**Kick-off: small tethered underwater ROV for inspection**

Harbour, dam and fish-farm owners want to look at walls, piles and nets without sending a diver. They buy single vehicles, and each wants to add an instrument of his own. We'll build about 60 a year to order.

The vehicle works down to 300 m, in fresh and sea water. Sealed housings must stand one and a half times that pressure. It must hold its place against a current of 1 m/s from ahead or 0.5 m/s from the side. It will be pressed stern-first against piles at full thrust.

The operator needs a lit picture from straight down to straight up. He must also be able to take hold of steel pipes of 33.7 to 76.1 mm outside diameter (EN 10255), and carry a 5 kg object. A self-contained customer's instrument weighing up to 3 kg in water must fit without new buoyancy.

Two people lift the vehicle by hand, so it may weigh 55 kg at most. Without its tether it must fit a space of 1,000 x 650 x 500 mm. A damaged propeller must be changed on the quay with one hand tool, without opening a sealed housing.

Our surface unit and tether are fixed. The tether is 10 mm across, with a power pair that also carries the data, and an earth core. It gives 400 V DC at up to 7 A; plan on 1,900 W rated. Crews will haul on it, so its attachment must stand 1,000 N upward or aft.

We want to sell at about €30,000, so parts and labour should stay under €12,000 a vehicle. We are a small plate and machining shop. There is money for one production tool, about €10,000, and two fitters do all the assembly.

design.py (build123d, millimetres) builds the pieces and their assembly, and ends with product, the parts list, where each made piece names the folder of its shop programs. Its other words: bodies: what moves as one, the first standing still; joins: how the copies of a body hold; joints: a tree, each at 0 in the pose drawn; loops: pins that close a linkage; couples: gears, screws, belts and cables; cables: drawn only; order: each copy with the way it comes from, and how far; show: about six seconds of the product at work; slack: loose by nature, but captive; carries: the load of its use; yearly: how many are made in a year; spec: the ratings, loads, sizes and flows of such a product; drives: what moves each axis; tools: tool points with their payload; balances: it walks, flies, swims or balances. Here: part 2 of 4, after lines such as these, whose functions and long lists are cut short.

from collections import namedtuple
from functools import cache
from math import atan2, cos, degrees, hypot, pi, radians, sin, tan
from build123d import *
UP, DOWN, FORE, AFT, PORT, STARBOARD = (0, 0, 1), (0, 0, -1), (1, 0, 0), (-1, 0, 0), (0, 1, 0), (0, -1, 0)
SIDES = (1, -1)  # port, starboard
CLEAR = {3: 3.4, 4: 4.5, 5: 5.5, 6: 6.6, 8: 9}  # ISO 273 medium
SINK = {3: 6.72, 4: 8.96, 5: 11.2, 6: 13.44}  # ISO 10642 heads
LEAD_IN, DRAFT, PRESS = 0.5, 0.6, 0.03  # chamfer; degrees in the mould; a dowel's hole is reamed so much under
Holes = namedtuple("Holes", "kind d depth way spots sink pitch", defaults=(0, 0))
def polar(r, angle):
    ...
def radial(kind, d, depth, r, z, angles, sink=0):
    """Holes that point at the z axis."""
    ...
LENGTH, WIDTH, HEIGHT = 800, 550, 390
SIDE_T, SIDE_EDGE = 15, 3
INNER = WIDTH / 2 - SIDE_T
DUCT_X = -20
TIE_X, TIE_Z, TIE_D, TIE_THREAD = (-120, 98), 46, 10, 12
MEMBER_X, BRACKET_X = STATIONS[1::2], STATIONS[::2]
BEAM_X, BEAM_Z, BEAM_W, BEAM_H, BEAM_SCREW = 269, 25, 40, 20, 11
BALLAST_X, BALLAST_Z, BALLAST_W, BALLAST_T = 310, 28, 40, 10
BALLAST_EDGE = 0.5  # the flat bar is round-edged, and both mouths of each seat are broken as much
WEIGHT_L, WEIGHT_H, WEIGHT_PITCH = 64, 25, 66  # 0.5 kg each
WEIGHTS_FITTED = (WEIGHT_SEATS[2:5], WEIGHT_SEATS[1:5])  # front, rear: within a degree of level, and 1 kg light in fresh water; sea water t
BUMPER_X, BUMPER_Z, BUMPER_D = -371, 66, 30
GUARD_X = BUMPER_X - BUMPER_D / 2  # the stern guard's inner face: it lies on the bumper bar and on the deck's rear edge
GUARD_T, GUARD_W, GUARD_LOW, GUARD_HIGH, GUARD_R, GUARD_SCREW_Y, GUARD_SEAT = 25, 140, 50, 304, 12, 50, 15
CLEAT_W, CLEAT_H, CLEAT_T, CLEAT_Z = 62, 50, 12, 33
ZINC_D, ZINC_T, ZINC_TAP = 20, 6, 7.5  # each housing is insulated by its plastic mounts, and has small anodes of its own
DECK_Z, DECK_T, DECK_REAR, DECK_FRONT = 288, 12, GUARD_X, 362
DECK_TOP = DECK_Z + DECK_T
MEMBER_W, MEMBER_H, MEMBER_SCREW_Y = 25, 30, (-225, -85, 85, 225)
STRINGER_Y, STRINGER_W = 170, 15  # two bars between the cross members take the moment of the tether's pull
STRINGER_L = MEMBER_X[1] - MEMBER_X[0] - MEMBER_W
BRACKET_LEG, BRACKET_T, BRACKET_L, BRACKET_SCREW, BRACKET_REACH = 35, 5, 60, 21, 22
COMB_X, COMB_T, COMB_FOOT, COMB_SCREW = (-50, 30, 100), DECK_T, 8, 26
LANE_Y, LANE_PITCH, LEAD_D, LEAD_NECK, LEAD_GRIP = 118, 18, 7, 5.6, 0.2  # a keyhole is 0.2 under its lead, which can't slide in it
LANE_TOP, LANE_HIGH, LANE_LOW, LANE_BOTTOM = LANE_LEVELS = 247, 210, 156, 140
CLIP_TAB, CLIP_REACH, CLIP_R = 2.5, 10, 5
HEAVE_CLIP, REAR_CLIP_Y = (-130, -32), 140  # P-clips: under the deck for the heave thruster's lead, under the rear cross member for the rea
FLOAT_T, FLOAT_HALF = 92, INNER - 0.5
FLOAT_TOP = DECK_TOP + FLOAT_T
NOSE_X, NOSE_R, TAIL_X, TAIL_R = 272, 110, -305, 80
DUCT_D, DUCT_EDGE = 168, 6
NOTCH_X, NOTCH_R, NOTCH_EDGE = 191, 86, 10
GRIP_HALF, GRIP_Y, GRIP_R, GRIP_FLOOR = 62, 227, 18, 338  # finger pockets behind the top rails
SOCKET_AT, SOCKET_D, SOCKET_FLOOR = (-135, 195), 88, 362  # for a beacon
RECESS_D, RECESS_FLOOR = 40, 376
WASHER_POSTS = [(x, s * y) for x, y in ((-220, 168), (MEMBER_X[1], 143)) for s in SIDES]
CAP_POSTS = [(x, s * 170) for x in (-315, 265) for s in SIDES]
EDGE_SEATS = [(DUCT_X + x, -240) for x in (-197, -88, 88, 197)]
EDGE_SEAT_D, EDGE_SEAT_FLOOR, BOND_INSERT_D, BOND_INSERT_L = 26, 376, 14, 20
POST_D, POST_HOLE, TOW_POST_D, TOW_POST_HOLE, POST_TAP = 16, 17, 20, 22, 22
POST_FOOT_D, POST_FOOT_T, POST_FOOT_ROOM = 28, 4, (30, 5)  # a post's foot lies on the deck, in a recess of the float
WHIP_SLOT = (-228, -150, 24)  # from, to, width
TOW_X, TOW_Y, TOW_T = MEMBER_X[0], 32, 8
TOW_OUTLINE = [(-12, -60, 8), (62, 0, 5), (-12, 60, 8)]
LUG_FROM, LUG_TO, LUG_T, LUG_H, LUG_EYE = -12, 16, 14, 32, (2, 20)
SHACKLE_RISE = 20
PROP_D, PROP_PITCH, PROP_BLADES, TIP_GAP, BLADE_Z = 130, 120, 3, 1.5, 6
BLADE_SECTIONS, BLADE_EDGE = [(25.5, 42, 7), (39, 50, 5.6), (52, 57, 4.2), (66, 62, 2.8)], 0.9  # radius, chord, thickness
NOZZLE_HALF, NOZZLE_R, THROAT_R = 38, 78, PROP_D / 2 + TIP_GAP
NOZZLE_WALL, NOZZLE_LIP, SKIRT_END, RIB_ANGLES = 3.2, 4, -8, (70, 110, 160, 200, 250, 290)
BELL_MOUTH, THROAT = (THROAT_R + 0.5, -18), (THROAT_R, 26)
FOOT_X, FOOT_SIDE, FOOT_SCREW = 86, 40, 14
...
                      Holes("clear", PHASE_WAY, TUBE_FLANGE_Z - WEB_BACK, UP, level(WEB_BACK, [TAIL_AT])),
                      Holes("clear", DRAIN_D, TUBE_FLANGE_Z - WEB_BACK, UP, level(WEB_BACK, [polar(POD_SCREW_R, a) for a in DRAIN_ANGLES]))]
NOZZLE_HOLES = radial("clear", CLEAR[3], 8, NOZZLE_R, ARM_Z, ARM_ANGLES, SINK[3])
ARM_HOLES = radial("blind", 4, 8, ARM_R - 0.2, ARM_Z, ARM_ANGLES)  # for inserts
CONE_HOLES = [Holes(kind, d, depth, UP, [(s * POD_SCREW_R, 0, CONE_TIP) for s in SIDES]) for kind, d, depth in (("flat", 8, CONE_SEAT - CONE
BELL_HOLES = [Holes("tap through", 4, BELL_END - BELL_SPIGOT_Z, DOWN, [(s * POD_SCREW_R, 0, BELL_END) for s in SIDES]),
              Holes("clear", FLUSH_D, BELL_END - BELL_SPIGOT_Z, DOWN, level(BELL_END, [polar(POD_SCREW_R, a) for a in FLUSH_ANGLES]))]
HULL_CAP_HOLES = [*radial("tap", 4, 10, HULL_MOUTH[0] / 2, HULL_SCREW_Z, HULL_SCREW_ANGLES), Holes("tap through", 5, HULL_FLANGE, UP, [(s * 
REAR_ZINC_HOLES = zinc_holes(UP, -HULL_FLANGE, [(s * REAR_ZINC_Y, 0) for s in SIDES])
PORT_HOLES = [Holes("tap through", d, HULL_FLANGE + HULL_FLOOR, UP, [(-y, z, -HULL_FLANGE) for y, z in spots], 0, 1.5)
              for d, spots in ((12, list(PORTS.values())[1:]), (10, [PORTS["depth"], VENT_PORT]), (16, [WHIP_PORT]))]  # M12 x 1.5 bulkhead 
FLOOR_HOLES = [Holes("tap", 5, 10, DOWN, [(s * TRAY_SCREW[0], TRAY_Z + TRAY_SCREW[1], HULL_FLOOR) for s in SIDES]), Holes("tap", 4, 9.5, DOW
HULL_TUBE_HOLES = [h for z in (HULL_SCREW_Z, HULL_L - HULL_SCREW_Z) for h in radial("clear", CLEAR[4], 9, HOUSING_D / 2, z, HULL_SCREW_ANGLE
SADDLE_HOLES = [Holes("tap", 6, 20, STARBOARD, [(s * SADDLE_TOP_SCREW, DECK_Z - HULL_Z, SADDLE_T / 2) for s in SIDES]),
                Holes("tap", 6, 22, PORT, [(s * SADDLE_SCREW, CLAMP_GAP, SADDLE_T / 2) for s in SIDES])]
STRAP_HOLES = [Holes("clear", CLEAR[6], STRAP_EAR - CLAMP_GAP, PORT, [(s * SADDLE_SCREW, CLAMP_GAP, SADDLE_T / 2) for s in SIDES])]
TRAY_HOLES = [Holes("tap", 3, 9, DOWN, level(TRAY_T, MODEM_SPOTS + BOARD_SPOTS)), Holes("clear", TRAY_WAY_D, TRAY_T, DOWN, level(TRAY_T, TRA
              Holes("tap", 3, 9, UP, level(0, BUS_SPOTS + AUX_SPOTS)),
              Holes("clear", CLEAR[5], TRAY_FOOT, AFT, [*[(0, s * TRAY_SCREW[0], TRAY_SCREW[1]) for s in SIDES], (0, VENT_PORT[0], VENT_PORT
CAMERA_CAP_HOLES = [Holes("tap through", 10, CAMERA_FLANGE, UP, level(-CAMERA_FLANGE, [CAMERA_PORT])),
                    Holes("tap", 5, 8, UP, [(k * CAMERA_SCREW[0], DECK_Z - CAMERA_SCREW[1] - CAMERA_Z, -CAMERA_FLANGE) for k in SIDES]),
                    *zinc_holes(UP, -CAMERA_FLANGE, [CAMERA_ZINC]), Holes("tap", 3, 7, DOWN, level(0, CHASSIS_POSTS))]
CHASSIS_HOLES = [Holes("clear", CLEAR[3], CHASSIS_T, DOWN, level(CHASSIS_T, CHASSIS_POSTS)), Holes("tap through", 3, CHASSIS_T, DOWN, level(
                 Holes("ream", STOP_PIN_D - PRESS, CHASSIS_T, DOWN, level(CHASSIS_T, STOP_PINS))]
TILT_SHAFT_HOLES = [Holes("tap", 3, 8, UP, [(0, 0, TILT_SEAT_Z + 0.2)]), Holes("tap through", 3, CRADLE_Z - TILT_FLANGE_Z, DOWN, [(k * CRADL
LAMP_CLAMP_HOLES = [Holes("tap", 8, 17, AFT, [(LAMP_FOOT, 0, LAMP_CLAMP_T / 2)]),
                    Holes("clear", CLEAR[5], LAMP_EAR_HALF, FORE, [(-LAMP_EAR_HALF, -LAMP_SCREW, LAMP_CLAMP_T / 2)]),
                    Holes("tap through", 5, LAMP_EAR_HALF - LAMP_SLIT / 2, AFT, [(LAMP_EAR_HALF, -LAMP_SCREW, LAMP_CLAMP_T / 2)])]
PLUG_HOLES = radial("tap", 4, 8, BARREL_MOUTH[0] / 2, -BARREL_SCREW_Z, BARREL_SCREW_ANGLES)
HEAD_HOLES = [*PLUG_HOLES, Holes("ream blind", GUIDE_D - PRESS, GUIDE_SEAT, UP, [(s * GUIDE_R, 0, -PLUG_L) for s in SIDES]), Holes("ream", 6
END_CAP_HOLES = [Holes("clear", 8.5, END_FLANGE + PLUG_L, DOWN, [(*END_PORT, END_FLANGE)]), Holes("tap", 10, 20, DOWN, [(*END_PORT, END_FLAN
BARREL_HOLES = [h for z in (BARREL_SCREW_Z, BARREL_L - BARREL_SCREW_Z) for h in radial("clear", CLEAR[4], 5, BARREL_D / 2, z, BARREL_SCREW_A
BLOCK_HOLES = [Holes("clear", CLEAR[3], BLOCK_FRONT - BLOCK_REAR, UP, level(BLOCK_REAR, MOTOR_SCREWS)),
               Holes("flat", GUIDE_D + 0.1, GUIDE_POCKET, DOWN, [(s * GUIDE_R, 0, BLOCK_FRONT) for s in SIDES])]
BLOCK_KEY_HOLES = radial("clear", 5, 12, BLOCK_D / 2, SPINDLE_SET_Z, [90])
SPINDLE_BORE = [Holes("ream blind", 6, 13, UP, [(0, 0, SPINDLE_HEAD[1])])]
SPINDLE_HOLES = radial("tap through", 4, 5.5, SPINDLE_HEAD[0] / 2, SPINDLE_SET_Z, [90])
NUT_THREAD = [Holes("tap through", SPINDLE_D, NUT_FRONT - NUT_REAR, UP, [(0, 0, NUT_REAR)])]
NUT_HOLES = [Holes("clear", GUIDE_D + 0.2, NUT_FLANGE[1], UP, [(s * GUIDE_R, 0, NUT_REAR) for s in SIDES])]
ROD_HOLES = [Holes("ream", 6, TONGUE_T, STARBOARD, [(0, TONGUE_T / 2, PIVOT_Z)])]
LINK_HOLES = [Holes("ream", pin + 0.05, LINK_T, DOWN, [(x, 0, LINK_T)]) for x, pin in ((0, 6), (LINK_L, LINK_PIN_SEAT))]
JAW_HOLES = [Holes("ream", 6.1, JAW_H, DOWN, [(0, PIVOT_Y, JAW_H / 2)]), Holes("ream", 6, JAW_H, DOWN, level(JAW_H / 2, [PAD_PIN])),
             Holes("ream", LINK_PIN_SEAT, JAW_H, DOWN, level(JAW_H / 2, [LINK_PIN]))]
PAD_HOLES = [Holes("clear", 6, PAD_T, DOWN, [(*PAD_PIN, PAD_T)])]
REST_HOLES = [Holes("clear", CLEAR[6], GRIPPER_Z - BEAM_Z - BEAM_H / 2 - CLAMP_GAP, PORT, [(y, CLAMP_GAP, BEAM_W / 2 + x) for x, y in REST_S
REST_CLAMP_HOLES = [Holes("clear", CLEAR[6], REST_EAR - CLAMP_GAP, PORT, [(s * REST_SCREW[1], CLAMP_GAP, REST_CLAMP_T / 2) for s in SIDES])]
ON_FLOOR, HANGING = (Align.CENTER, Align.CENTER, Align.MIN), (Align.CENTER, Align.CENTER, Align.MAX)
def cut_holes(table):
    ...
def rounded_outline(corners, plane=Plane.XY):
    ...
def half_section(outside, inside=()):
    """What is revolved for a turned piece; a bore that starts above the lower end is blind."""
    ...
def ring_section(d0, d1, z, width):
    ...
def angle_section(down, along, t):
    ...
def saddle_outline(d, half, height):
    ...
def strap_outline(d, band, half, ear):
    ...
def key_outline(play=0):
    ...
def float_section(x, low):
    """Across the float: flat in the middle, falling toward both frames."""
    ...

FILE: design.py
def make_float():
    # Closed-cell PVC foam of 250 kg/m3 that crushes at 7 MPa, over twice the pressure at 300 m. The ballast is reckoned for its 6.8 kg;
    with BuildPart() as body:
        revolve(float_section(TAIL_X, FLOAT_TOP - TAIL_R), Axis((TAIL_X, 0, FLOAT_TOP - TAIL_R), STARBOARD), 90)
        extrude(body.faces().sort_by(Axis.Z)[0], FLOAT_T - TAIL_R, DOWN)
        extrude(float_section(TAIL_X, DECK_TOP), NOSE_X - TAIL_X, FORE)
        revolve(float_section(NOSE_X, FLOAT_TOP - NOSE_R), Axis((NOSE_X, 0, FLOAT_TOP - NOSE_R), PORT), 90)
        with BuildSketch(Plane.XY.offset(FLOAT_TOP)):
            with Locations((NOTCH_X + LENGTH / 4, 0)):
                SlotCenterToCenter(LENGTH / 2, 2 * NOTCH_R)
        extrude(amount=-NOSE_R, mode=Mode.SUBTRACT)
        fillet([e for e in body.edges() if e.center().Z > DECK_TOP + 50 and e.center().X > NOTCH_X - NOTCH_R - 1 and NOTCH_R - 1 < e.bounding_box().max.Y * (1 if e.center().Y > -1 else -1) < NOTCH_R + 1
                and e.bounding_box().size.X > 1], NOTCH_EDGE)
        split(bisect_by=Plane.XY.offset(DECK_TOP))
        with Locations((DUCT_X, 0, FLOAT_TOP)):
            Hole(DUCT_D / 2)
        fillet(body.edges(Select.LAST).filter_by(GeomType.CIRCLE).sort_by(Axis.Z)[-1], DUCT_EDGE)
        with BuildSketch(Plane.XY.offset(GRIP_FLOOR)):
            with Locations(*[(DUCT_X, s * (GRIP_Y + 50)) for s in SIDES]):
                RectangleRounded(2 * GRIP_HALF, 100, GRIP_R)
        extrude(amount=FLOAT_T, mode=Mode.SUBTRACT)
        with BuildSketch(Plane.XY.offset(DECK_TOP)):
            with Locations(((WHIP_SLOT[0] + WHIP_SLOT[1]) / 2, 0)):
                SlotCenterToCenter(WHIP_SLOT[1] - WHIP_SLOT[0], WHIP_SLOT[2])
        extrude(amount=FLOAT_T, mode=Mode.SUBTRACT)
        for spots, d, floor in FLOAT_POCKETS:
            with Locations(*level(floor, spots)):
                Cylinder(d / 2, FLOAT_T, align=ON_FLOOR, mode=Mode.SUBTRACT)
        with Locations(*level(DECK_TOP, POSTS)):
            Cylinder(POST_FOOT_ROOM[0] / 2, POST_FOOT_ROOM[1], align=ON_FLOOR, mode=Mode.SUBTRACT)
    return body.part


FLOAT_POCKETS = [([SOCKET_AT], SOCKET_D, SOCKET_FLOOR), (WASHER_POSTS + CAP_POSTS, RECESS_D, RECESS_FLOOR), (EDGE_SEATS, EDGE_SEAT_D, EDGE_SEAT_FLOOR),
                 (EDGE_SEATS, BOND_INSERT_D + 0.2, EDGE_SEAT_FLOOR - BOND_INSERT_L), (WASHER_POSTS + CAP_POSTS, POST_HOLE, DECK_TOP), (TOW_POSTS, TOW_POST_HOLE, DECK_TOP)]


def post_holes(outside):
    return [Holes("tap", 8, POST_TAP, UP, [(0, 0, -DECK_T)]), Holes("tap", 8, POST_TAP, DOWN, [(0, 0, outside[-1][1])])]


def keyed_post(outside):
    with BuildPart() as post:
        revolve(half_section(outside), Axis.Z)
        extrude(key_outline(), DECK_T, DOWN)
        chamfer(post.edges().group_by(Axis.Z)[0], LEAD_IN)
        cut_holes(post_holes(outside))
    return post.part


def make_float_post():
    return keyed_post(FLOAT_POST_OUT)


def make_tow_post():
    """It stands on the rear cross member with its key fore and aft, and stays clear of the foam under the tether's full pull."""
    return keyed_post(TOW_POST_OUT)


def make_float_cap():
    with BuildPart() as cap:
        revolve(half_section(FLOAT_CAP_OUT, FLOAT_CAP_IN), Axis.Z)
    return cap.part


LUG_OUTLINE = [(LUG_FROM, -LUG_T / 2, 3), (LUG_TO, -LUG_T / 2, 3), (LUG_TO, LUG_T / 2, 3), (LUG_FROM, LUG_T / 2, 3)]


def make_tow_bracket():
    with BuildPart() as bracket:
        extrude(rounded_outline(TOW_OUTLINE), TOW_T, UP)
        extrude(rounded_outline(LUG_OUTLINE), LUG_H, UP)
        chamfer(bracket.edges().group_by(Axis.Z)[-1], 2)
        cut_holes(TOW_HOLES + LUG_HOLES)
    return bracket.part


def make_cross_member():
    with BuildPart() as member:
        Box(MEMBER_W, 2 * INNER, MEMBER_H)
        cut_holes(MEMBER_HOLES)
    return member.part


def make_stringer():
    with BuildPart() as stringer:
        Box(STRINGER_L, STRINGER_W, MEMBER_H)
        cut_holes(STRINGER_HOLES)
    return stringer.part


def make_skid_beam():
    with BuildPart() as beam:
        Box(BEAM_W, 2 * INNER, BEAM_H)
        cut_holes(BEAM_HOLES)
    return beam.part


def make_ballast_rail():
    with BuildPart() as rail:
        Box(BALLAST_W, 2 * INNER, BALLAST_T)
        fillet(rail.edges().filter_by(Axis.Y), BALLAST_EDGE)
        cut_holes(RAIL_HOLES)
    return rail.part


def make_ballast_weight():
    with BuildPart() as weight:
        Box(BALLAST_W, WEIGHT_L, WEIGHT_H)
        cut_holes(WEIGHT_HOLES)
    return weight.part


def make_bumper_bar():
    with BuildPart() as bar:
        Cylinder(BUMPER_D / 2, 2 * INNER, rotation=(90, 0, 0))
        cut_holes(BAR_HOLES)
    return bar.part


GUARD_OUTLINE = [(s * GUARD_W / 2, z, GUARD_R) for s in SIDES for z in (GUARD_LOW, GUARD_HIGH)[::s]]
GUARD_WINDOWS, GUARD_WINDOW_D = [(s * REAR_ZINC_Y, HULL_Z) for s in SIDES], ZINC_D + 8


def make_stern_guard():
    """Thicker than the side frames, so that creep can't bring it onto the hull. Backing into a wall or a pile, it takes the blow for the hull; the hull's anodes are changed through its two windows."""
    with BuildPart() as guard:
        extrude(rounded_outline(GUARD_OUTLINE), GUARD_T, UP)
        fillet(guard.edges().group_by(Axis.Z)[-1], SIDE_EDGE)
        with Locations(*GUARD_WINDOWS):
            Hole(GUARD_WINDOW_D / 2)
        cut_holes(GUARD_HOLES)
    return guard.part


TIE_L = 2 * INNER - 2


def make_tie_rod():
    with BuildPart() as rod:
        revolve(half_section(shaft(TIE_D, -TIE_L / 2, TIE_L / 2, (1, 1))), Axis.Z)
    return rod.part


def make_rod_cleat():
    with BuildPart() as cleat:
        Box(CLEAT_W, CLEAT_H, CLEAT_T)
        cut_holes(CLEAT_HOLES)
    return cleat.part


def make_deck_bracket():
    with BuildPart() as bracket:
        extrude(angle_section(BRACKET_LEG, BRACKET_LEG, BRACKET_T), BRACKET_L / 2, both=True)
        cut_holes(BRACKET_HOLES)
    return bracket.part


def make_camera_bracket():
    with BuildPart() as bracket:
        extrude(angle_section(CAMERA_LEG, CAMERA_LEG, BRACKET_T), CAMERA_BRACKET_L / 2, both=True)
        cut_holes(CAMERA_BRACKET_HOLES)
    return bracket.part


def make_heave_bracket():
    with BuildPart() as bracket:
        extrude(angle_section(*HEAVE_LEGS, HEAVE_T), HEAVE_L / 2, both=True)
        cut_holes(HEAVE_HOLES)
    return bracket.part


def comb_outline():
    spine, drop = LANE_PITCH + 12, DECK_Z - LANE_BOTTOM + 8
    with BuildSketch(Plane.YZ.offset(-COMB_T / 2)) as sketch:
        Rectangle(2 * COMB_SCREW + 12, COMB_FOOT, align=(Align.CENTER, Align.MAX))
        RectangleRounded(spine, drop, 2, align=(Align.CENTER, Align.MAX))
        fillet([v for v in sketch.vertices() if abs(abs(v.X) - spine / 2) < 0.01 and abs(v.Y + COMB_FOOT) < 0.01], 4)
        with Locations(*[Pos(k * LANE_PITCH / 2, z - DECK_Z) * Rot(0, 0, 90 - 90 * k) for k in SIDES for z in LANE_LEVELS]):
            Circle((LEAD_D - LEAD_GRIP) / 2, mode=Mode.SUBTRACT)
            Rectangle(10, LEAD_NECK, align=(Align.MIN, Align.CENTER), mode=Mode.SUBTRACT)
    return sketch.sketch


def make_cable_comb():
    """Cut from the deck's plate, and hung under it. The leads are pressed into keyholes in both its edges, at the heights of their ports; those left over take a payload's."""
    with BuildPart() as comb:
        extrude(comb_outline(), COMB_T, FORE)
        cut_holes(COMB_HOLES)
    return comb.part


def lamp_clamp_outline():
    ring_r = LAMP_D / 2 + LAMP_BAND
    with BuildSketch() as sketch:
        Circle(ring_r)
        RectangleRounded(LAMP_FOOT, 2 * LAMP_EAR_HALF, 1, align=(Align.MIN, Align.CENTER))
        RectangleRounded(2 * LAMP_EAR_HALF, LAMP_EAR, 1, align=(Align.CENTER, Align.MAX))
        fillet([v for v in sketch.vertices() if abs(hypot(v.X, v.Y) - ring_r) < 0.01 and abs(min(abs(v.X), abs(v.Y)) - LAMP_EAR_HALF) < 0.01], 4.5)
    return sketch.sketch


def make_lamp_clamp():
    """A slit ring; its foot swivels on one screw through the skid beam, which sets the toe."""
    with BuildPart() as clamp:
        extrude(lamp_clamp_outline(), LAMP_CLAMP_T, UP)
        Hole(LAMP_D / 2)
        Box(LAMP_SLIT, LAMP_EAR, LAMP_CLAMP_T, align=(Align.CENTER, Align.MAX, Align.MIN), mode=Mode.SUBTRACT)
        cut_holes(LAMP_CLAMP_HOLES)
    return clamp.part


# ================ Thruster
def make_nozzle(drilled=True):
    """A moulded foil-section ring, cored from behind, with its foot and the seats of the four arms. It is open behind, so the propeller comes off in place."""
    lip, w = NOZZLE_LIP - NOZZLE_HALF, NOZZLE_WALL
    with BuildSketch(Plane.XZ) as off_wall:  # all that lies outside the inner wall
        with BuildLine():
            TangentArc((BELL_MOUTH[0] + w, BELL_MOUTH[1]), (NOZZLE_R - w - 1.8, lip), tangent=(0.02, -1))
            Polyline((BELL_MOUTH[0] + w, BELL_MOUTH[1]), (THROAT_R + w - 0.2, NOZZLE_HALF + 1), (FOOT_X + 5, NOZZLE_HALF + 1), (FOOT_X + 5, lip), (NOZZLE_R - w - 1.8, lip))
        make_face()
    with BuildPart() as coring:
        revolve(off_wall.sketch, Axis.Z)
        revolve(half_section([(2 * FOOT_X + 12, lip), (2 * FOOT_X + 12, SKIRT_END)], [(2 * (NOZZLE_R - w), lip), (2 * (NOZZLE_R - w + 0.4), SKIRT_END)]), Axis.Z, mode=Mode.SUBTRACT)
        for angles, width, end in (([0], FOOT_SIDE + 2.6, FOOT_SIDE / 2 + 1.2), (ARM_ANGLES, ARM_PAD + 2 * w, ARM_Z + ARM_CHORD / 2 + w), (RIB_ANGLES, 2.8, NOZZLE_HALF)):
            with BuildSketch(Plane.XY.offset(lip)):
                with Locations(*[Rot(0, 0, a) * Pos(NOZZLE_R, 0) for a in angles]):
                    Rectangle(32, width)
            extrude(amount=end - lip, taper=DRAFT, mode=Mode.SUBTRACT)
    with BuildPart() as foot:
        with BuildSketch(Plane.YZ.offset(FOOT_X - 20)):
            with Locations((0, FOOT_SIDE / 2)):
                RectangleRounded(FOOT_SIDE, FOOT_SIDE / 2 - lip - 0.3, 2.5, align=(Align.CENTER, Align.MAX))
        extrude(amount=20, taper=DRAFT)
        Cylinder(NOZZLE_R - 6.5, 2 * NOZZLE_HALF, mode=Mode.SUBTRACT)
    with BuildPart() as foot_coring:
        for width, front, back in FOOT_POCKETS:
            with BuildSketch(Plane((FOOT_X, 0, (front + back) / 2), STARBOARD, AFT)):
                Rectangle(width, back - front)
            extrude(amount=24, taper=DRAFT)
        with Locations(*[Plane((FOOT_X, y, z), z_dir=FORE) for y, z in FOOT_SCREWS]):
            Cone(2.78, 3, 24, align=HANGING)  # for the inserts
        revolve(off_wall.sketch, Axis.Z, mode=Mode.INTERSECT)
    with BuildPart() as nozzle:
        with BuildSketch(Plane.XZ):
            with BuildLine():
                Polyline(BELL_MOUTH, THROAT, (THROAT_R + 0.6, NOZZLE_HALF), (THROAT_R + w - 0.4, NOZZLE_HALF))
                TangentArc((NOZZLE_R, lip), (THROAT_R + w - 0.4, NOZZLE_HALF), tangent=(-0.015, 1))
                nose = JernArc((NOZZLE_R, lip), (0, -1), NOZZLE_LIP, -160)
                Spline(nose @ 1, BELL_MOUTH, tangents=(nose % 1, (-0.02, 1)))
            make_face()
        revolve(axis=Axis.Z)
        add(coring.part, mode=Mode.SUBTRACT)
        add(foot.part)
        add(foot_coring.part, mode=Mode.SUBTRACT)
        with BuildSketch(Plane.XY.offset(-NOZZLE_HALF - 1)):
            with Locations(*[Rot(0, 0, a) * Pos(ARM_R + 0.1, 0) for a in ARM_ANGLES]):
                Rectangle(12, ARM_PAD + 1, align=(Align.MAX, Align.CENTER))
        extrude(amount=NOZZLE_HALF + 1 + ARM_Z + ARM_CHORD / 2, taper=DRAFT, mode=Mode.SUBTRACT)
        cut_holes(NOZZLE_HOLES * drilled)
    return nozzle.part


def make_stator_base():
    with BuildPart() as base:
        revolve(half_section(shaft(POD_D, -NOZZLE_HALF, WEB_BACK, (0, 0))), Axis.Z)
        for angle in ARM_ANGLES:
            across = Plane((0, 0, ARM_Z), UP, (*polar(1, angle), 0))
            with BuildSketch(across):
                Ellipse(ARM_CHORD / 2 - 0.5, ARM_T / 2)
            extrude(amount=ARM_R - 4)
            with BuildSketch(across.offset(ARM_R - 0.2)):
                RectangleRounded(ARM_CHORD, ARM_PAD, 1.5)
            extrude(amount=-6)
        revolve(half_section(shaft(POD_D - 12, -NOZZLE_HALF, WEB_FRONT, (0, 0))), Axis.Z, mode=Mode.SUBTRACT)
        revolve(half_section(shaft(TUBE_D + 0.3, WEB_FRONT, WEB_BACK, (0, -LEAD_IN))), Axis.Z, mode=Mode.SUBTRACT)
        cut_holes([h._replace(kind="clear", d=h.d + 0.5, way=DOWN) for h in BEARING_TUBE_HOLES])
        cut_holes(ARM_HOLES + radial("clear", 5, 8, POD_D / 2, COLLAR_Z + 4, [0, 180]))
    return base.part


def make_nose_cone():
    (d0, z0), (d1, z1, r1), (d2, z2, r2) = CONE_OUT
    with BuildPart() as cone:
        with BuildSketch(Plane.XZ):
            with BuildLine():
                RadiusArc((d0, z0), (d1 / 2, z1), -r1)
                RadiusArc((d1 / 2, z1), (d2 / 2, z2), -r2)
                Polyline((d2 / 2, z2), (0, z2), (d0, z0))
            make_face()
        revolve(axis=Axis.Z)
        cut_holes(CONE_HOLES)
    return cone.part


def foil(chord, t):
    """A lens with two thin, rounded edges: it works alike ahead and astern."""
    x, y = chord / 2 - BLADE_EDGE / 2, BLADE_EDGE / 2
    with BuildSketch() as sketch:
        with BuildLine():
            for s in SIDES:
                ThreePointArc((s * x, s * y), (0, s * t / 2), (-s * x, s * y))
                ThreePointArc((-s * x, s * y), (-s * chord / 2, 0), (-s * x, -s * y))
        make_face()
    return sketch.sketch


def propeller(hand):
    """Three blades of even pitch on a hub that slips over the rotor. Four channels under the tail cone lead out from the bell's flushing holes."""
    with BuildPart() as blade:
        for r, chord, t in BLADE_SECTIONS:
            with BuildSketch(Plane((r, 0, BLADE_Z), PORT, FORE)):
                add(foil(chord, t), rotation=hand * degrees(atan2(PROP_PITCH, 2 * pi * max(r, POD_D / 2))))
        loft()
        Cylinder(PROP_D / 2, PROP_D, mode=Mode.INTERSECT)
    with BuildPart() as prop:
        revolve(half_section(shaft(POD_D, HUB_FRONT, HUB_END)), Axis.Z)
        with Locations(*[Rot(0, 0, k * 360 / PROP_BLADES) for k in range(PROP_BLADES)]):
            add(blade.part)
        revolve(half_section(shaft(RING_D + 0.6, HUB_FRONT, BELL_END, (-1, 0))), Axis.Z, mode=Mode.SUBTRACT)
        with BuildSketch(Plane.XY.offset(BELL_END)):
            with Locations(*[Rot(0, 0, a) * Pos(POD_SCREW_R + POD_D / 4, 0) for a in FLUSH_ANGLES]):
                SlotCenterToCenter(POD_D / 2, FLUSH_D)
        extrude(amount=HUB_END - BELL_END, mode=Mode.SUBTRACT)
        cut_holes([Holes("clear", CLEAR[4], HUB_END - BELL_END, DOWN, [(s * POD_SCREW_R, 0, HUB_END) for s in SIDES])])
    return prop.part


def make_right_propeller():
    return propeller(1)


def make_left_propeller():
    with BuildPart() as prop:
        add(mirror(propeller(1), Plane.XZ, mode=Mode.PRIVATE))
    return prop.part


def make_bearing_tube():
    with BuildPart() as tube:
        revolve(half_section(BEARING_TUBE_OUT, BEARING_TUBE_IN), Axis.Z)
        cut_holes(BEARING_TUBE_HOLES)
    return tube.part


def make_rotor_bell():
    with BuildPart() as bell:
        revolve(half_section(BELL_OUT, BELL_IN), Axis.Z)
        cut_holes(BELL_HOLES)
    return bell.part


def make_rotor_shaft():
    with BuildPart() as pin:
        revolve(half_section(ROTOR_SHAFT_OUT), Axis.Z)
        with Locations((SHAFT_FLAT, 0, COLLAR_Z + 4)):
            Box(2, SHAFT_D, 6, align=(Align.MIN, Align.CENTER, Align.CENTER), mode=Mode.SUBTRACT)
    return pin.part

def make_thruster_spacer():
    with BuildPart() as spacer:
        revolve(half_section(SPACER_OUT, SPACER_IN), Axis.Z)
        cut_holes(SPACER_HOLES)
    return spacer.part


# ================ Electronics hull
def make_hull_tube():
    with BuildPart() as tube:
        revolve(half_section(HULL_TUBE_OUT, HULL_TUBE_IN), Axis.Z)
        for z in HULL_WAISTS:
            revolve(ring_section(HULL_WAIST_D, HOUSING_D + 1, z, HULL_WAIST_L), Axis.Z, mode=Mode.SUBTRACT)
        cut_holes(HULL_TUBE_HOLES)
    return tube.part


@cache
def hull_cap():
    with BuildPart() as cap:
        revolve(half_section(HULL_CAP_OUT, HULL_CAP_IN), Axis.Z)
        for z in HULL_GROOVES:
            revolve(ring_section(GROOVE_D, HOUSING_D, z, GROOVE_W), Axis.Z, mode=Mode.SUBTRACT)
        cut_holes(HULL_CAP_HOLES)
    return cap.part


def make_rear_cap():
    with BuildPart() as cap:
        add(hull_cap())
        cut_holes(REAR_ZINC_HOLES)
    return cap.part


def make_connector_cap():
    with BuildPart() as cap:
        add(hull_cap())
        cut_holes(PORT_HOLES + FLOOR_HOLES)
    return cap.part


def make_hull_saddle():
    with BuildPart() as saddle:
        extrude(saddle_outline(HULL_WAIST_D, SADDLE_HALF, DECK_Z - HULL_Z), SADDLE_T, UP)
        cut_holes(SADDLE_HOLES)
    return saddle.part


def make_hull_strap():
    with BuildPart() as strap:
        extrude(strap_outline(HULL_WAIST_D, STRAP_BAND, SADDLE_HALF, STRAP_EAR), SADDLE_T, UP)
        cut_holes(STRAP_HOLES)
    return strap.part


def make_tray():
    """Carries the boards, and leads the converters' 66 W into the cap, and so into the water: about 40 K of rise. Its joints are bare, with thermal paste."""
    with BuildPart() as tray:
        extrude(rounded_outline(TRAY_OUTLINE), TRAY_T, UP)
        Box(TRAY_FOOT, TRAY_NECK_W, TRAY_FLANGE, align=(Align.MAX, Align.CENTER, Align.MIN))
        cut_holes(TRAY_HOLES)
    return tray.part


def bare_board(length, width, holes):
    with BuildPart() as board:
        with BuildSketch():
            RectangleRounded(length, width, 3)
            with Locations(*holes):
                Circle(1.6, mode=Mode.SUBTRACT)
        extrude(amount=BOARD_T)
    return board.part


def make_control_board():
    return bare_board(BOARD_L, BOARD_W, BOARD_HOLES)


def make_power_board():
    with BuildPart() as board:
        add(make_control_board())
        with Locations(*[(x, y + s * SUPPLY_WIRES) for x, y in SUPPLY_PADS for s in SIDES]):
            Hole(1.35)  # the bus wires are soldered in
    return board.part


# ================ Camera
def make_camera_window():
    with BuildPart() as window:
        revolve(half_section(WINDOW_OUT, WINDOW_IN), Axis.Z)
    return window.part


def make_camera_cap():
    with BuildPart() as cap:
        revolve(half_section(CAMERA_CAP_OUT, CAMERA_CAP_IN), Axis.Z)
        for z in CAMERA_GROOVES:
            revolve(ring_section(GROOVE_D, HOUSING_D, z, GROOVE_W), Axis.Z, mode=Mode.SUBTRACT)
        cut_holes(CAMERA_CAP_HOLES)
    return cap.part


def make_compass_board():
    return bare_board(COMPASS_W, COMPASS_L, COMPASS_HOLES)


def chassis_outline():
    with BuildSketch() as sketch:
        Circle(CHASSIS_R)
        with Locations((0, CHASSIS_FLAT)):
            Rectangle(2 * CHASSIS_R, CHASSIS_R, align=(Align.CENTER, Align.MAX), mode=Mode.SUBTRACT)
    return sketch.sketch


SERVO_WINDOW = [(SERVO_AT[0] + a * (SERVO[0] / 2 + 1), SERVO_AT[1] + b * (SERVO[1] / 2 + 1), 2.5) for a, b in ((-1, -1), (1, -1), (1, 1), (-1, 1))]
TILT_SEAT_D, SEAT_LOW, SEAT_HIGH = TILT_BEARING[1] - 0.01, TILT_SEAT_Z - CHASSIS_Z + BEARING_FLANGE[1] + FLANGE_GAP, CHASSIS_T - BEARING_FLANGE[1]
TILT_SEAT = [*shaft(FLANGE_ROOM_D, 0, SEAT_LOW, (0, 0)), *shaft(TILT_SEAT_D, SEAT_LOW, SEAT_HIGH, (-SEAT_LEAD_IN, -SEAT_LEAD_IN)), *shaft(FLANGE_ROOM_D, SEAT_HIGH, CHASSIS_T, (0, 0))]


def make_tilt_chassis():
    with BuildPart() as chassis:
        extrude(chassis_outline(), CHASSIS_T, UP)
        extrude(rounded_outline(SERVO_WINDOW), CHASSIS_T, UP, mode=Mode.SUBTRACT)
        revolve(half_section(TILT_SEAT), Axis.Z, mode=Mode.SUBTRACT)
        cut_holes(CHASSIS_HOLES)
    return chassis.part


TILT_SET_Z, TILT_FLAT = TILT_FLANGE_Z - 2.5, 2.5


def make_tilt_shaft():
    with BuildPart() as pin:
        revolve(half_section(TILT_SHAFT_OUT), Axis.Z)
        with Locations((0, TILT_FLAT, TILT_SET_Z)):
            Box(8, 2, 4, align=(Align.CENTER, Align.MIN, Align.CENTER), mode=Mode.SUBTRACT)
        cut_holes(TILT_SHAFT_HOLES)
    return pin.part


def make_camera_cradle():
    floor = -CAMERA_SIDE / 2
    with BuildPart() as cradle:
        extrude(rounded_outline([(-17, floor - CRADLE_T, 2), (25, floor - CRADLE_T, 2), (25, 14, 11), (-17, 14, 11)], Plane.XY.offset(CRADLE_Z)), CRADLE_T, UP)
        with Locations((0, floor, CRADLE_Z)):
            Box(30, CRADLE_T, CAMERA_SIDE + CRADLE_T, align=(Align.CENTER, Align.MAX, Align.MIN))
        with Locations((19, 0, CRADLE_Z)):
            Box(10, 4, 4, align=HANGING)  # meets the stop pins at 92 degrees
        cut_holes([Holes("clear", 6.2, CRADLE_T, UP, [(0, 0, CRADLE_Z)]),
                   Holes("clear", CLEAR[3], CRADLE_T, DOWN, [(k * CRADLE_SCREW, 0, CRADLE_Z + CRADLE_T) for k in SIDES], SINK[3]),
                   Holes("clear", CLEAR[3], CRADLE_T, STARBOARD, [(x, floor, WINDOW_L / 2) for x in CAMERA_SCREWS_X])])
    return cradle.part


# ================ Gripper
def make_gripper_tube():
    with BuildPart() as tube:
        revolve(half_section(BARREL_OUT, BARREL_IN), Axis.Z)
        revolve(ring_section(WAIST_D, BARREL_D + 1, WAIST_Z, WAIST_L), Axis.Z, mode=Mode.SUBTRACT)
        cut_holes(BARREL_HOLES)
    return tube.part


def plug_groove():
    return ring_section(PLUG_GROOVE[0], BARREL_D, -PLUG_GROOVE[1] - SMALL_GROOVE_W, SMALL_GROOVE_W)


EARS = [[(s * PIVOT_Y + a * EAR_HALF, b * EAR_T / 2, 2) for a, b in ((-1, -1), (1, -1), (1, 1), (-1, 1))] for s in SIDES]


def make_gripper_head():
    with BuildPart() as head:
        revolve(half_section(HEAD_OUT, HEAD_IN), Axis.Z)
        split(bisect_by=Plane.XY.offset(HEAD_FLANGE), keep=Keep.BOTTOM)
        for ear in EARS:
            extrude(rounded_outline(ear, Plane.XY.offset(HEAD_FLANGE)), EAR_END - HEAD_FLANGE, UP)
        chamfer(head.edges().group_by(Axis.Z)[-1], 1)
        revolve(plug_groove(), Axis.Z, mode=Mode.SUBTRACT)
        for z in ROD_GROOVES:
            revolve(ring_section(ROD_BORE - 1, ROD_GROOVE_D, z, SMALL_GROOVE_W), Axis.Z, mode=Mode.SUBTRACT)
        cut_holes(HEAD_HOLES)
    return head.part


def make_gripper_end_cap():
    with BuildPart() as cap:
        revolve(half_section(END_CAP_OUT), Axis.Z)
        revolve(plug_groove(), Axis.Z, mode=Mode.SUBTRACT)
        cut_holes(END_CAP_HOLES + PLUG_HOLES)
    return cap.part


def make_bearing_block():
    with BuildPart() as block:
        revolve(half_section(BLOCK_OUT, BLOCK_IN), Axis.Z)
        cut_holes(BLOCK_HOLES + BLOCK_KEY_HOLES)
    return block.part


def make_distance_tube():
    """Takes the grip's pull from the bearing block to the head."""
    with BuildPart() as tube:
        revolve(half_section(DISTANCE_OUT, DISTANCE_IN), Axis.Z)
    return tube.part


def make_spindle():
    """Its thread, the thrust bearings and the guide pins are packed with MoS2 grease."""
    with BuildPart() as spindle:
        revolve(half_section(SPINDLE_OUT), Axis.Z)
        cut_holes(SPINDLE_BORE + SPINDLE_HOLES)
    return spindle.part


def make_spindle_nut():
    with BuildPart() as nut:
        revolve(half_section(NUT_OUT), Axis.Z)
        cut_holes(NUT_THREAD + NUT_HOLES)
    return nut.part


def make_push_rod():
    with BuildPart() as rod:
        revolve(half_section(ROD_OUT), Axis.Z)
        with Locations(*[(0, s * (TONGUE_T / 2 + 3), ROD_FLAT_Z) for s in SIDES]):
            Box(2 * ROD_D, 6, 20, align=ON_FLOOR, mode=Mode.SUBTRACT)
        cut_holes(ROD_HOLES)
    return rod.part


def link_outline():
    with BuildSketch() as sketch:
        with Locations((LINK_L / 2, 0)):
            SlotCenterToCenter(LINK_L, LINK_W)
    return sketch.sketch


def make_jaw_link():
    with BuildPart() as link:
        extrude(link_outline(), LINK_T, UP)
        cut_holes(LINK_HOLES)
    return link.part


def make_link_pin():
    # Its knurl is drawn as a plain band
    with BuildPart() as pin:
        revolve(half_section(LINK_PIN_OUT), Axis.Z)
    return pin.part


JAW_SLOTS = [((-24, JAW_SLOT_END, JAW_SLOT), JAW_HALF), ((PAD_FROM - PAD_T / 2, PAD_TO + PAD_T, PAD_T), PAD_BACK)]  # the fork for ear and links, and the pad's seat


def jaw_slot(start, end, width):
    with BuildSketch(Plane.XZ) as sketch:
        with Locations(((start + end) / 2, 0)):
            SlotOverall(end - start, width)
    return sketch.sketch


def make_jaw():
    with BuildPart() as jaw:
        extrude(rounded_outline(JAW_OUTLINE), JAW_H / 2, both=True)
        fillet([e for z in (0, -1) for e in jaw.edges().group_by(Axis.Z)[z]], JAW_EDGE)
        for slot, floor in JAW_SLOTS:
            extrude(jaw_slot(*slot), floor, PORT, mode=Mode.SUBTRACT)
        cut_holes(JAW_HOLES)
    return jaw.part


def make_jaw_sleeve():
    """A rubber band, stretched over the jaw's tip; it lies in the hollow, between heel and hook."""
    with BuildPart() as sleeve:
        with BuildSketch(Plane.YZ.offset(BAND_FROM)):
            with Locations(((JAW_NECK + JAW_HALF) / 2, 0)):
                RectangleRounded(JAW_HALF - JAW_NECK + 2 * BAND_T, JAW_H + 2 * BAND_T, JAW_EDGE + BAND_T)
                RectangleRounded(JAW_HALF - JAW_NECK - 2 * BAND_GRIP, JAW_H - 2 * BAND_GRIP, JAW_EDGE - BAND_GRIP, mode=Mode.SUBTRACT)
        extrude(amount=BAND_TO - BAND_FROM)
    return sleeve.part


def make_jaw_pad():
    """The rubber tip: it grips flat pieces, and ropes in its V groove."""
    with BuildPart() as pad:
        extrude(rounded_outline(PAD_OUTLINE), PAD_T, UP)
        cut_holes(PAD_HOLES)
    return pad.part


def make_gripper_rest():
    with BuildPart() as rest:
        extrude(saddle_outline(WAIST_D, REST_HALF, GRIPPER_Z - BEAM_Z - BEAM_H / 2), BEAM_W, UP)
        cut_holes(REST_HOLES)
    return rest.part


def make_gripper_clamp():
    with BuildPart() as clamp:
        extrude(strap_outline(WAIST_D, REST_BAND, REST_HALF, REST_EAR), REST_CLAMP_T, UP)
        cut_holes(REST_CLAMP_HOLES)
    return clamp.part


# ================ Bought parts
HEADS = {"ISO4762": {3: (5.5, 3, 2.5), 4: (7, 4, 3), 5: (8.5, 5, 4), 6: (10, 6, 5), 8: (13, 8, 6)},  # across, high, key
         "ISO7380": {5: (9.5, 2.75, 3), 6: (10.5, 3.3, 4), 8: (14, 4.4, 5)}, "ISO10642": {3: 2, 4: 2.5, 5: 3, 6: 4}}


def socket(key, top, depth):
    with BuildSketch(Plane.XY.offset(top)) as hexagon:
        RegularPolygon(key / 2, 6, major_radius=False)
    extrude(hexagon.sketch, depth, DOWN, mode=Mode.SUBTRACT)


def hexagon(across_flats, z=0):
    with BuildSketch(Plane.XY.offset(z)) as sketch:
        RegularPolygon(across_flats / 2, 6, major_radius=False)
    return sketch.sketch


@cache
def screw(standard, d, length):
    tip = min(0.12 * d, 0.6)
    with BuildPart() as part:
        if standard == "ISO10642":
            revolve(half_section([*shaft(d, -length, (d - SINK[d]) / 2, (tip, 0)), (SINK[d], 0)]), Axis.Z)
            socket(HEADS[standard][d], 0, 0.4 * d)
        elif standard == "ISO4026":
            revolve(half_section(shaft(d, -length, 0, (tip, 0))), Axis.Z)
            socket(d / 2, 0, 1.5)
        else:
            across, high, key = HEADS[standard][d]
            head = shaft(across, 0, high, (0, high / 10)) if standard == "ISO4762" else [(across, 0), (across, 0.15 * high), (0.9 * across, 0.4 * high), (0.7 * across, 0.75 * high), (0.45 * across, high)]
            revolve(half_section([*shaft(d, -length, 0, (tip, 0)), *head]), Axis.Z)
            socket(key, high, 0.55 * high)
    return part.part


@cache
def tapping_screw(d, length):
    across, high = {3.5: (6.6, 2.9), 4.8: (9.1, 4)}[d]
    with BuildPart() as part:
        revolve(half_section([(0.2 * d, -length), (d, 0.8 * d - length), (d, 0), (across, 0), (across, 0.6 * high), (0.68 * across, high)]), Axis.Z)
        with Locations(*[Pos(0, 0, high) * Rot(0, 0, turn) for turn in (0, 90)]):
            Box(d, 0.8, high / 2, align=HANGING, mode=Mode.SUBTRACT)
    return part.part


@cache
def ring(bore, outside, high, z=0):
    with BuildPart() as part:
        revolve(ring_section(bore, outside, z, high), Axis.Z)
    return part.part


@cache
def lock_nut(d):
    flats, high, top = {6: (10, 5.2, 7), 8: (13, 6.8, 9.2)}[d]
    with BuildPart() as part:
        extrude(hexagon(flats), high, UP)
        revolve(half_section([(0.94 * flats, high), (0.8 * flats, top)]), Axis.Z)
        Hole(d / 2)
    return part.part


@cache
def dowel(d, length):
    with BuildPart() as part:
        revolve(half_section(shaft(d, 0, length, (d / 10, d / 10))), Axis.Z)
    return part.part


def grooved_pin(d, length, start, end):
    # The three ridges that bite into its hole are drawn as one band
    with BuildPart() as part:
        revolve(half_section([*shaft(d, 0, start, (d / 10, 0)), *shaft(d + 0.1, start, end, (0, 0)), *shaft(d, end, length, (0, d / 10))]), Axis.Z)
    return part.part


def thin_nut():
    with BuildPart() as part:
        extrude(hexagon(13), LOCK_NUT_T, UP)
        revolve(half_section(shaft(15, 0, LOCK_NUT_T, (1, 1))), Axis.Z, mode=Mode.INTERSECT)
        Hole(SPINDLE_D / 2)
    return part.part


@cache
def o_ring(bore, cord):
    with BuildPart() as part:
        Torus((bore + cord) / 2, cord / 2)
    return part.part


@cache
def hex_spacer(length, stud):
    with BuildPart() as part:
        extrude(hexagon(5.5), length, UP)
        Cylinder(1.5, stud, align=HANGING)
        cut_holes([Holes("blind", 3, min(length - 2, 10), DOWN, [(0, 0, length)])])
    return part.part


@cache
def port_fitting(d, thread, flats, outline, bore=0):
    """What screws into a cap's port and seals on its face with a captive O-ring."""
    with BuildPart() as part:
        revolve(half_section([*shaft(d, -thread, 0, (0.8, 0)), *outline]), Axis.Z)
        extrude(hexagon(flats), 7, UP)
        if bore:
            Hole(bore / 2)
    return part.part


def contacts(kind, length, mode):
    _, count, r, d = CONTACTS[kind]
    with Locations((0, 0, NOSE_TO)), PolarLocations(r, count):
        Cylinder(d / 2, length, align=HANGING, mode=mode)


def bulkhead_connector(kind):
    nose = CONTACTS[kind][0]
    with BuildPart() as part:
        add(port_fitting(12, 20, 17, tuple(shaft(nose, 0, NOSE_TO, (0, LEAD_IN)))))
        contacts(kind, 8, Mode.SUBTRACT)
    return part.part


def tether_plug():
    """The live half: its contacts are sunk."""
    nose = CONTACTS["tether"][0]
    with BuildPart() as part:
        revolve(half_section([(WHIP_D + 2, -SPLICE_TAIL), (nose + 4, -4), (nose + 4, NOSE_FROM), *shaft(nose, NOSE_FROM, NOSE_TO, (0, LEAD_IN))]), Axis.Z)
        contacts("tether", 8, Mode.SUBTRACT)
        cut_holes([Holes("blind", WHIP_D, MOULDED_IN, UP, [(0, 0, -SPLICE_TAIL)])])
    return part.part


def cable_plug(kind, cable=LEAD_D):
    nose = CONTACTS[kind][0]
    with BuildPart() as part:
        revolve(half_section([(nose + 4, NOSE_FROM), (nose + 4, 28), (nose, 30), (cable + 2, PLUG_TAIL)]), Axis.Z)
        Cylinder(nose / 2, NOSE_TO, align=ON_FLOOR, mode=Mode.SUBTRACT)
        contacts(kind, 7, Mode.ADD)
        cut_holes([Holes("blind", cable, MOULDED_IN, DOWN, [(0, 0, PLUG_TAIL)])])
    return part.part


def housing_anode():
    with BuildPart() as part:
        revolve(half_section(shaft(ZINC_D, 0, ZINC_T, (0, 1))), Axis.Z)
        cut_holes([Holes("clear", CLEAR[4], ZINC_T, DOWN, [(0, 0, ZINC_T)], SINK[4])])
    return part.part


def bond_washer():
    # Its teeth are not drawn
    cone = [(d, (d - SINK[4]) / 2) for d in (CLEAR[4], 8)]
    with BuildPart() as part:
        revolve(half_section([*cone, (8, cone[1][1] + BOND_WASHER_RISE)], [cone[0], (CLEAR[4], cone[0][1] + BOND_WASHER_RISE)]), Axis.Z)
    return part.part


def stator():
    with BuildPart() as part:
        revolve(ring_section(TUBE_D, STATOR_D, STATOR_Z, STATOR_L), Axis.Z)
        with Locations((0, 0, STATOR_Z)), PolarLocations(STATOR_D / 2, 9):
            Box(3, 2, STATOR_L, align=ON_FLOOR, mode=Mode.SUBTRACT)
    return part.part


def magnet_ring():
    with BuildPart() as part:
        revolve(ring_section(RING_BORE, RING_D, RING_Z, BELL_FLANGE_Z - RING_Z), Axis.Z)
        with Locations((0, 0, RING_Z)), PolarLocations(RING_BORE / 2, 12):
            Box(3, 1.5, STATOR_L + 2, align=ON_FLOOR, mode=Mode.SUBTRACT)
    return part.part


def phase_pins(mode):
    with Locations((*TAIL_AT, PHASE_END)), PolarLocations(PHASE_PIN_R, 3):
        Cylinder(PHASE_PIN_D / 2, PHASE_PIN_L, align=HANGING, mode=mode)


def phase_plug():
    """Moulded over the stator's tail, and onto its potting."""
    with BuildPart() as part:
        with Locations((*TAIL_AT, PHASE_END)):
            Cylinder(PHASE_D / 2, STATOR_Z - PHASE_END, align=ON_FLOOR)
        chamfer(part.edges().sort_by(Axis.Z)[0], LEAD_IN)
        phase_pins(Mode.ADD)
        cut_holes([Holes("blind", TAIL_D, MOULDED_IN, DOWN, [(*TAIL_AT, STATOR_Z)])])
    return part.part


def thruster_driver():
    with BuildPart() as part:
        revolve(half_section(shaft(POD_D, DRIVER_FRONT, -NOZZLE_HALF)), Axis.Z)
        with Locations((POD_D / 2, 0, DRIVER_LEAD_Z)):
            Cylinder(4.5, 8, rotation=(0, 90, 0))
        with Locations(*[(s * POD_SCREW_R, 0, DRIVER_FRONT) for s in SIDES]):
            Cylinder(CLEAR[4] / 2, 20, align=ON_FLOOR, mode=Mode.SUBTRACT)
        cut_holes([Holes("blind", PHASE_D, -NOZZLE_HALF - PHASE_END, DOWN, [(*TAIL_AT, -NOZZLE_HALF)], PHASE_D + 1)])
        phase_pins(Mode.SUBTRACT)
    return part.part


def flanged_bush():
    outside = BUSH_D + BUSH_PRESS
    with BuildPart() as part:
        revolve(half_section([(BUSH_D - 0.8, -9), (outside, -8.4), (outside, 0), (15, 0), (15, 1)], [(BUSH_BORE, -9), (BUSH_BORE, 1)]), Axis.Z)
        with Locations((0, 0, 1)), PolarLocations(6, 4):
            Box(6, 1.2, 0.4, align=HANGING, mode=Mode.SUBTRACT)  # they lead water onto the thrust face
    return part.part


def collar():
    with BuildPart() as part:
        revolve(ring_section(8, 16, 0, 8), Axis.Z)
        cut_holes(radial("clear", 4, 6, 8, 4, [0]))
    return part.part


def module(size, spots):
    """A potted converter or modem with its screw holes."""
    with BuildPart() as part:
        with BuildSketch():
            RectangleRounded(*size[:2], 2)
            with Locations(*spots):
                Circle(CLEAR[3] / 2, mode=Mode.SUBTRACT)
        extrude(amount=size[2])
    return part.part


def grommet(hole, wall, bore):
    # Its ribbed shank is drawn plain
    with BuildPart() as part:
        revolve(half_section([*shaft(hole + 0.16, -wall - 0.5, 0, (0.4, 0)), *shaft(hole + 2, 0, 1.2, (0, 0.4))], shaft(bore, -wall - 0.5, 1.2, (0, -0.4))), Axis.Z)
    return part.part


def cable_clip():
    with BuildPart() as part:
        with BuildSketch(Plane.XZ):
            Rectangle(CLIP_REACH + 5, CLIP_TAB, align=(Align.MAX, Align.MAX))
            with Locations((0, -CLIP_R)):
                Circle(CLIP_R)
                Circle(LEAD_D / 2, mode=Mode.SUBTRACT)
        extrude(amount=5, both=True)
        cut_holes([Holes("clear", CLEAR[4], CLIP_TAB, DOWN, [(-CLIP_REACH, 0, 0)])])
    return part.part


def earth_lug():
    with BuildPart() as part:
        revolve(ring_section(4.3, 8, 0, 0.8), Axis.Z)
        with Locations((0, 3, 0)):
            Box(3, 11, 0.8, align=(Align.CENTER, Align.MIN, Align.MIN))
        with Locations((0, 11, 2)):
            Cylinder(2, 7, rotation=(90, 0, 0))
    return part.part


def leak_probe():
    with BuildPart() as part:
        Box(8, 8, 3, align=ON_FLOOR)
    return part.part


def desiccant():
    with BuildPart() as part:
        with BuildSketch():
            RectangleRounded(50, 28, 3)
        extrude(amount=4)
    return part.part


SERVO_TOP, SPLINE_TOP = 28, 35


def servo_case():
    with BuildPart() as part:
        with Locations((*SERVO_AT, 1)):
            Box(*SERVO, SERVO_TOP - 3, align=ON_FLOOR)
        with Locations((*SERVO_AT, CHASSIS_Z)):
            Box(SERVO[0] - 2, 55, 2.5, align=HANGING)
        with Locations((*SERVO_AXIS, SERVO_TOP)):
            Cylinder(6, 2, align=HANGING)
        cut_holes([Holes("clear", CLEAR[3], 2.5, DOWN, level(CHASSIS_Z, SERVO_SCREWS))])
    return part.part


def servo_spline(z):
    """25 teeth."""
    with BuildSketch(Plane.XY.offset(z)) as sketch:
        Polygon(*[polar(3 - 0.35 * (k % 2), k * 360 / 50) for k in range(50)], align=None)
    return sketch.sketch


def servo_output():
    with BuildPart() as part:
        extrude(servo_spline(0), SPLINE_TOP - SERVO_TOP, UP)
        Hole(1.5)
    return part.part


def pulley(hub):
    teeth = (PULLEY_Z + 1, PULLEY_Z + BELT_W + 1.5)
    wheel = [(23, PULLEY_Z), (23, teeth[0]), (PULLEY_D, teeth[0]), (PULLEY_D, teeth[1]), (23, teeth[1]), (23, teeth[1] + 1)]
    with BuildPart() as part:
        if hub:
            revolve(half_section([(8, PULLEY_Z - 1), (8, PULLEY_Z), *wheel, (16, teeth[1] + 1), (16, TILT_FLANGE_Z)], [(6, PULLEY_Z - 1), (6, TILT_FLANGE_Z)]), Axis.Z)
            cut_holes(radial("clear", 3, 10, 12, TILT_SET_Z, [90]))
        else:
            revolve(half_section(wheel, [(3.2, PULLEY_Z), (3.2, teeth[1] + 1)]), Axis.Z)
            extrude(servo_spline(PULLEY_Z), SPLINE_TOP - PULLEY_Z, UP, mode=Mode.SUBTRACT)
    return part.part


def flanged_outer_ring():
    (_, d, width), (flange_d, flange_t) = TILT_BEARING, BEARING_FLANGE
    with BuildPart() as part:
        revolve(ring_section(8.7, d, 0, width), Axis.Z)
        revolve(ring_section(d, flange_d, width - flange_t, flange_t), Axis.Z)
    return part.part


def belt():
    with BuildPart() as part:
        with BuildSketch(Plane.XY.offset(PULLEY_Z + 1.25)):
            SlotCenterPoint((SERVO_AXIS[0] / 2, SERVO_AXIS[1] / 2), SERVO_AXIS, PULLEY_D + 2 * BELT_T)
            SlotCenterPoint((SERVO_AXIS[0] / 2, SERVO_AXIS[1] / 2), SERVO_AXIS, PULLEY_D, mode=Mode.SUBTRACT)
        extrude(amount=BELT_W)
    return part.part


def camera_module():
    with BuildPart() as part:
        Box(40, CAMERA_SIDE, CAMERA_SIDE)
        with Locations((32, 0, 0)):
            Cylinder(12, 24, rotation=(0, 90, 0))
        with Locations((44, 0, 0)):
            Cylinder(9.5, 4, rotation=(0, 90, 0), mode=Mode.SUBTRACT)
        cut_holes([Holes("blind", 3, 6, PORT, [(x, -CAMERA_SIDE / 2, 0) for x in CAMERA_SCREWS_X])])
    return part.part

LAMP_GLAND_Z = LAMP_FACE - LAMP_L + 9


def lamp():
    with BuildPart() as part:
        revolve(half_section(shaft(LAMP_D, LAMP_FACE - LAMP_L, LAMP_FACE, (3, 1)), shaft(42, LAMP_FACE - 5, LAMP_FACE, (0, 0))), Axis.Z)
        for k in range(6):
            revolve(ring_section(LAMP_D - 6, LAMP_D + 1, LAMP_FACE - 16 - 7 * k, 3), Axis.Z, mode=Mode.SUBTRACT)
        with Locations((0, LAMP_D / 2, LAMP_GLAND_Z)):
            Cylinder(5.5, 12, rotation=(90, 0, 0))
    return part.part


def lamp_glass():
    with BuildPart() as part:
        Cylinder(21, 4, align=ON_FLOOR)
    return part.part


def gear_motor():
    with BuildPart() as part:
        revolve(half_section([(30, -MOTOR_L), (30, -34), (32, -34), (32, 0), (MOTOR_PILOT, 0), (MOTOR_PILOT, 2)]), Axis.Z)
        cut_holes([Holes("blind", 3, 8, DOWN, level(0, MOTOR_SCREWS))])
    return part.part


def motor_shaft():
    with BuildPart() as part:
        revolve(half_section(shaft(5.98, 2, 16, (0, LEAD_IN))), Axis.Z)
        with Locations((0, 2.5, 5)):
            Box(6, 2, 12, align=(Align.CENTER, Align.MIN, Align.MIN), mode=Mode.SUBTRACT)
    return part.part


def motor_plug():
    # Key, latch and contacts are not drawn
    with BuildPart() as part:
        with Locations((0, 0, MOTOR_PLUG_Z)):
            Box(*MOTOR_PLUG, align=ON_FLOOR)
    return part.part


def motor_socket():
    width, thickness, length = MOTOR_PLUG
    with BuildPart() as part:
        Box(*MOTOR_SOCKET, align=ON_FLOOR)
        with Locations((0, 0, MOTOR_PLUG_Z)):
            Box(width, thickness - MOTOR_PLUG_GRIP, length, align=ON_FLOOR, mode=Mode.SUBTRACT)
    return part.part


SHACKLE_LEG, SHACKLE_HALF = 26, 12


def shackle_bow():
    with BuildPart() as part:
        with BuildLine() as path:
            Line((0, SHACKLE_HALF), (-SHACKLE_LEG, SHACKLE_HALF))
            ThreePointArc((-SHACKLE_LEG, SHACKLE_HALF), (-SHACKLE_LEG - SHACKLE_HALF, 0), (-SHACKLE_LEG, -SHACKLE_HALF))
            Line((-SHACKLE_LEG, -SHACKLE_HALF), (0, -SHACKLE_HALF))
        with BuildSketch(Plane((0, SHACKLE_HALF, 0), z_dir=AFT)):
            Circle(3.8)
        sweep(path=path.line)
        with Locations(*[(0, s * SHACKLE_HALF, 0) for s in SIDES]):
            Cylinder(8, 8, rotation=(90, 0, 0))
        cut_holes([Holes("clear", 8.3, 8, PORT, [(0, 8, 0)]), Holes("clear", 8, 8, STARBOARD, [(0, -8, 0)])])
    return part.part


def shackle_pin():
    with BuildPart() as part:
        revolve(half_section([*shaft(8, -32, 0, (0.6, 0)), *shaft(12, 0, 3, (0, 1))]), Axis.Z)
        with Locations((0, 0, 7)):
            Cylinder(5, 3.5, rotation=(90, 0, 0))
            Cylinder(1.5, 3.5, rotation=(90, 0, 0), mode=Mode.SUBTRACT)
    return part.part


# ================ Places of all copies
def facing(way, points, frame=Location()):
    """Places whose z points along way: a screw's head, a nut's top."""
    return [frame * Plane(p, z_dir=way).location for p in points]


def on_holes(table, frames=(Location(),), lift=0):
    """Places at the mouths of holes, looking out of them."""
    return [f * place * Pos(0, 0, lift) for f in frames for h in table for place in facing(-Vector(h.way), h.spots)]


def within(frames, *places):
    return [f * p for f in frames for p in places]


def outside_frames(spots, lift=0):
    return [p for s in SIDES for p in facing((0, s, 0), [(x, s * (WIDTH / 2 + lift), z) for x, z in spots])]


def under_deck(x, y, out):
    """An angle: its hanging leg's outer face passes through (x, y), its other leg points along out."""
    return Plane((x, y, DECK_Z), Vector(DOWN).cross(Vector(out)), out).location


def across_x(x, z, t, upright):
    """A plate t thick, square to x, whose y points up (1) or down (-1)."""
    return Plane((x - t / 2, 0, z), (0, upright, 0), FORE).location


def ports(spots):
    return [Plane((HULL_X + HULL_FLANGE, y, HULL_Z + z), PORT, FORE).location for y, z in spots]


FLIP = Rot(180, 0, 0)
DRIVERS = [*THRUSTERS[:4], THRUSTERS[4] * Rot(0, 0, 180)]  # the heave motor is turned in its nozzle, so that its lead points aft
LAMPS = [Plane((BEAM_X, s * LAMP_Y, LAMP_Z), (0, 0, s), (*polar(1, -s * LAMP_TOE), 0)).location for s in SIDES]
LAMP_CLAMPS = [place * Rot(0, turn, 0) * Pos(0, 0, -LAMP_CLAMP_T / 2) for place, turn in zip(LAMPS, (180, 0))]
WEIGHT_SPOTS = [(k * BALLAST_X, y) for k, seats in zip(SIDES, WEIGHTS_FITTED) for y in seats]
ZINCS = [*on_holes(REAR_ZINC_HOLES, [HULL_REAR]), *on_holes(CAMERA_CAP_HOLES[2:3], CAMERA_CAPS), *on_holes(END_CAP_HOLES[2:], [GRIPPER_REAR])]
SOCKETS = {kind: ports([PORTS[name] for name in them]) for kind, them in (("thruster", THRUSTER_NAMES), ("accessory", ("port lamp", "starboard lamp", "gripper")), ("camera", ["camera"]))}
SPLICE, WHIP_BEND = (-360, 4, 437), (-274, -72, 396)
TETHER_JOINT = Plane(SPLICE, z_dir=Vector(WHIP_BEND) - Vector(SPLICE)).location * Pos(0, 0, SPLICE_TAIL)  # the tether comes off the whip here, above the float
LINK_LEVELS = [TONGUE_T / 2 + LINK_PLAY + LINK_T / 2 + k * (LINK_T + LINK_PLAY) for k in range(2)]  # the port jaw's pair lies between the starboard jaw's
SHACKLE = Pos(TOW_X + LUG_EYE[0], 0, FLOAT_TOP + LUG_EYE[1]) * Rot(0, SHACKLE_RISE, 0)
POWER_BOARD = TRAY * Pos(BOARD_X, 0, TRAY_T + BOARD_LIFT)
CONTROL_BOARD = POWER_BOARD * Pos(0, 0, BOARD_T + BOARD_GAP)
COMPASS_BOARD = CAMERA_CAPS[1] * Pos(COMPASS_X, 0, BOARD_LIFT)
END_FACE = GRIPPER_REAR * Pos(0, 0, -PLUG_L) * Rot(0, 180, 0)  # the end cap's inner face; z toward the motor
GUARD = Plane((GUARD_X, 0, 0), STARBOARD, AFT).location
REAR_CLIPS = [Pos(MEMBER_X[0], s * REAR_CLIP_Y, DECK_Z - MEMBER_H) * Rot(0, 0, s * 90) for s in SIDES]
THRUST_FACES = [GRIPPER * Pos(0, 0, BLOCK_FRONT), GRIPPER * Pos(0, 0, BLOCK_WEB) * FLIP]
COLLARS, TAIL_CONES = within(THRUSTERS, Pos(0, 0, COLLAR_Z)), within(THRUSTERS, Pos(0, 0, HUB_END) * FLIP * Pos(0, 0, -DRIVER_FRONT))
CONE_SEATS = facing(DOWN, [(s * POD_SCREW_R, 0, CONE_SEAT) for s in SIDES])
TILT_BEARINGS = [CAMERA * Pos(0, 0, TILT_SEAT_Z + TILT_BEARING[2]) * turn for turn in (Location(), FLIP)]
CLAMP_SEATS = [Pos(BEAM_X + x, y, GRIPPER_Z + REST_EAR) for x, y in REST_SPOTS]
BEAM_TOP = BEAM_Z + BEAM_H / 2
PLAIN_POSTS = [p for p in WASHER_POSTS + CAP_POSTS if p[0] not in MEMBER_X]
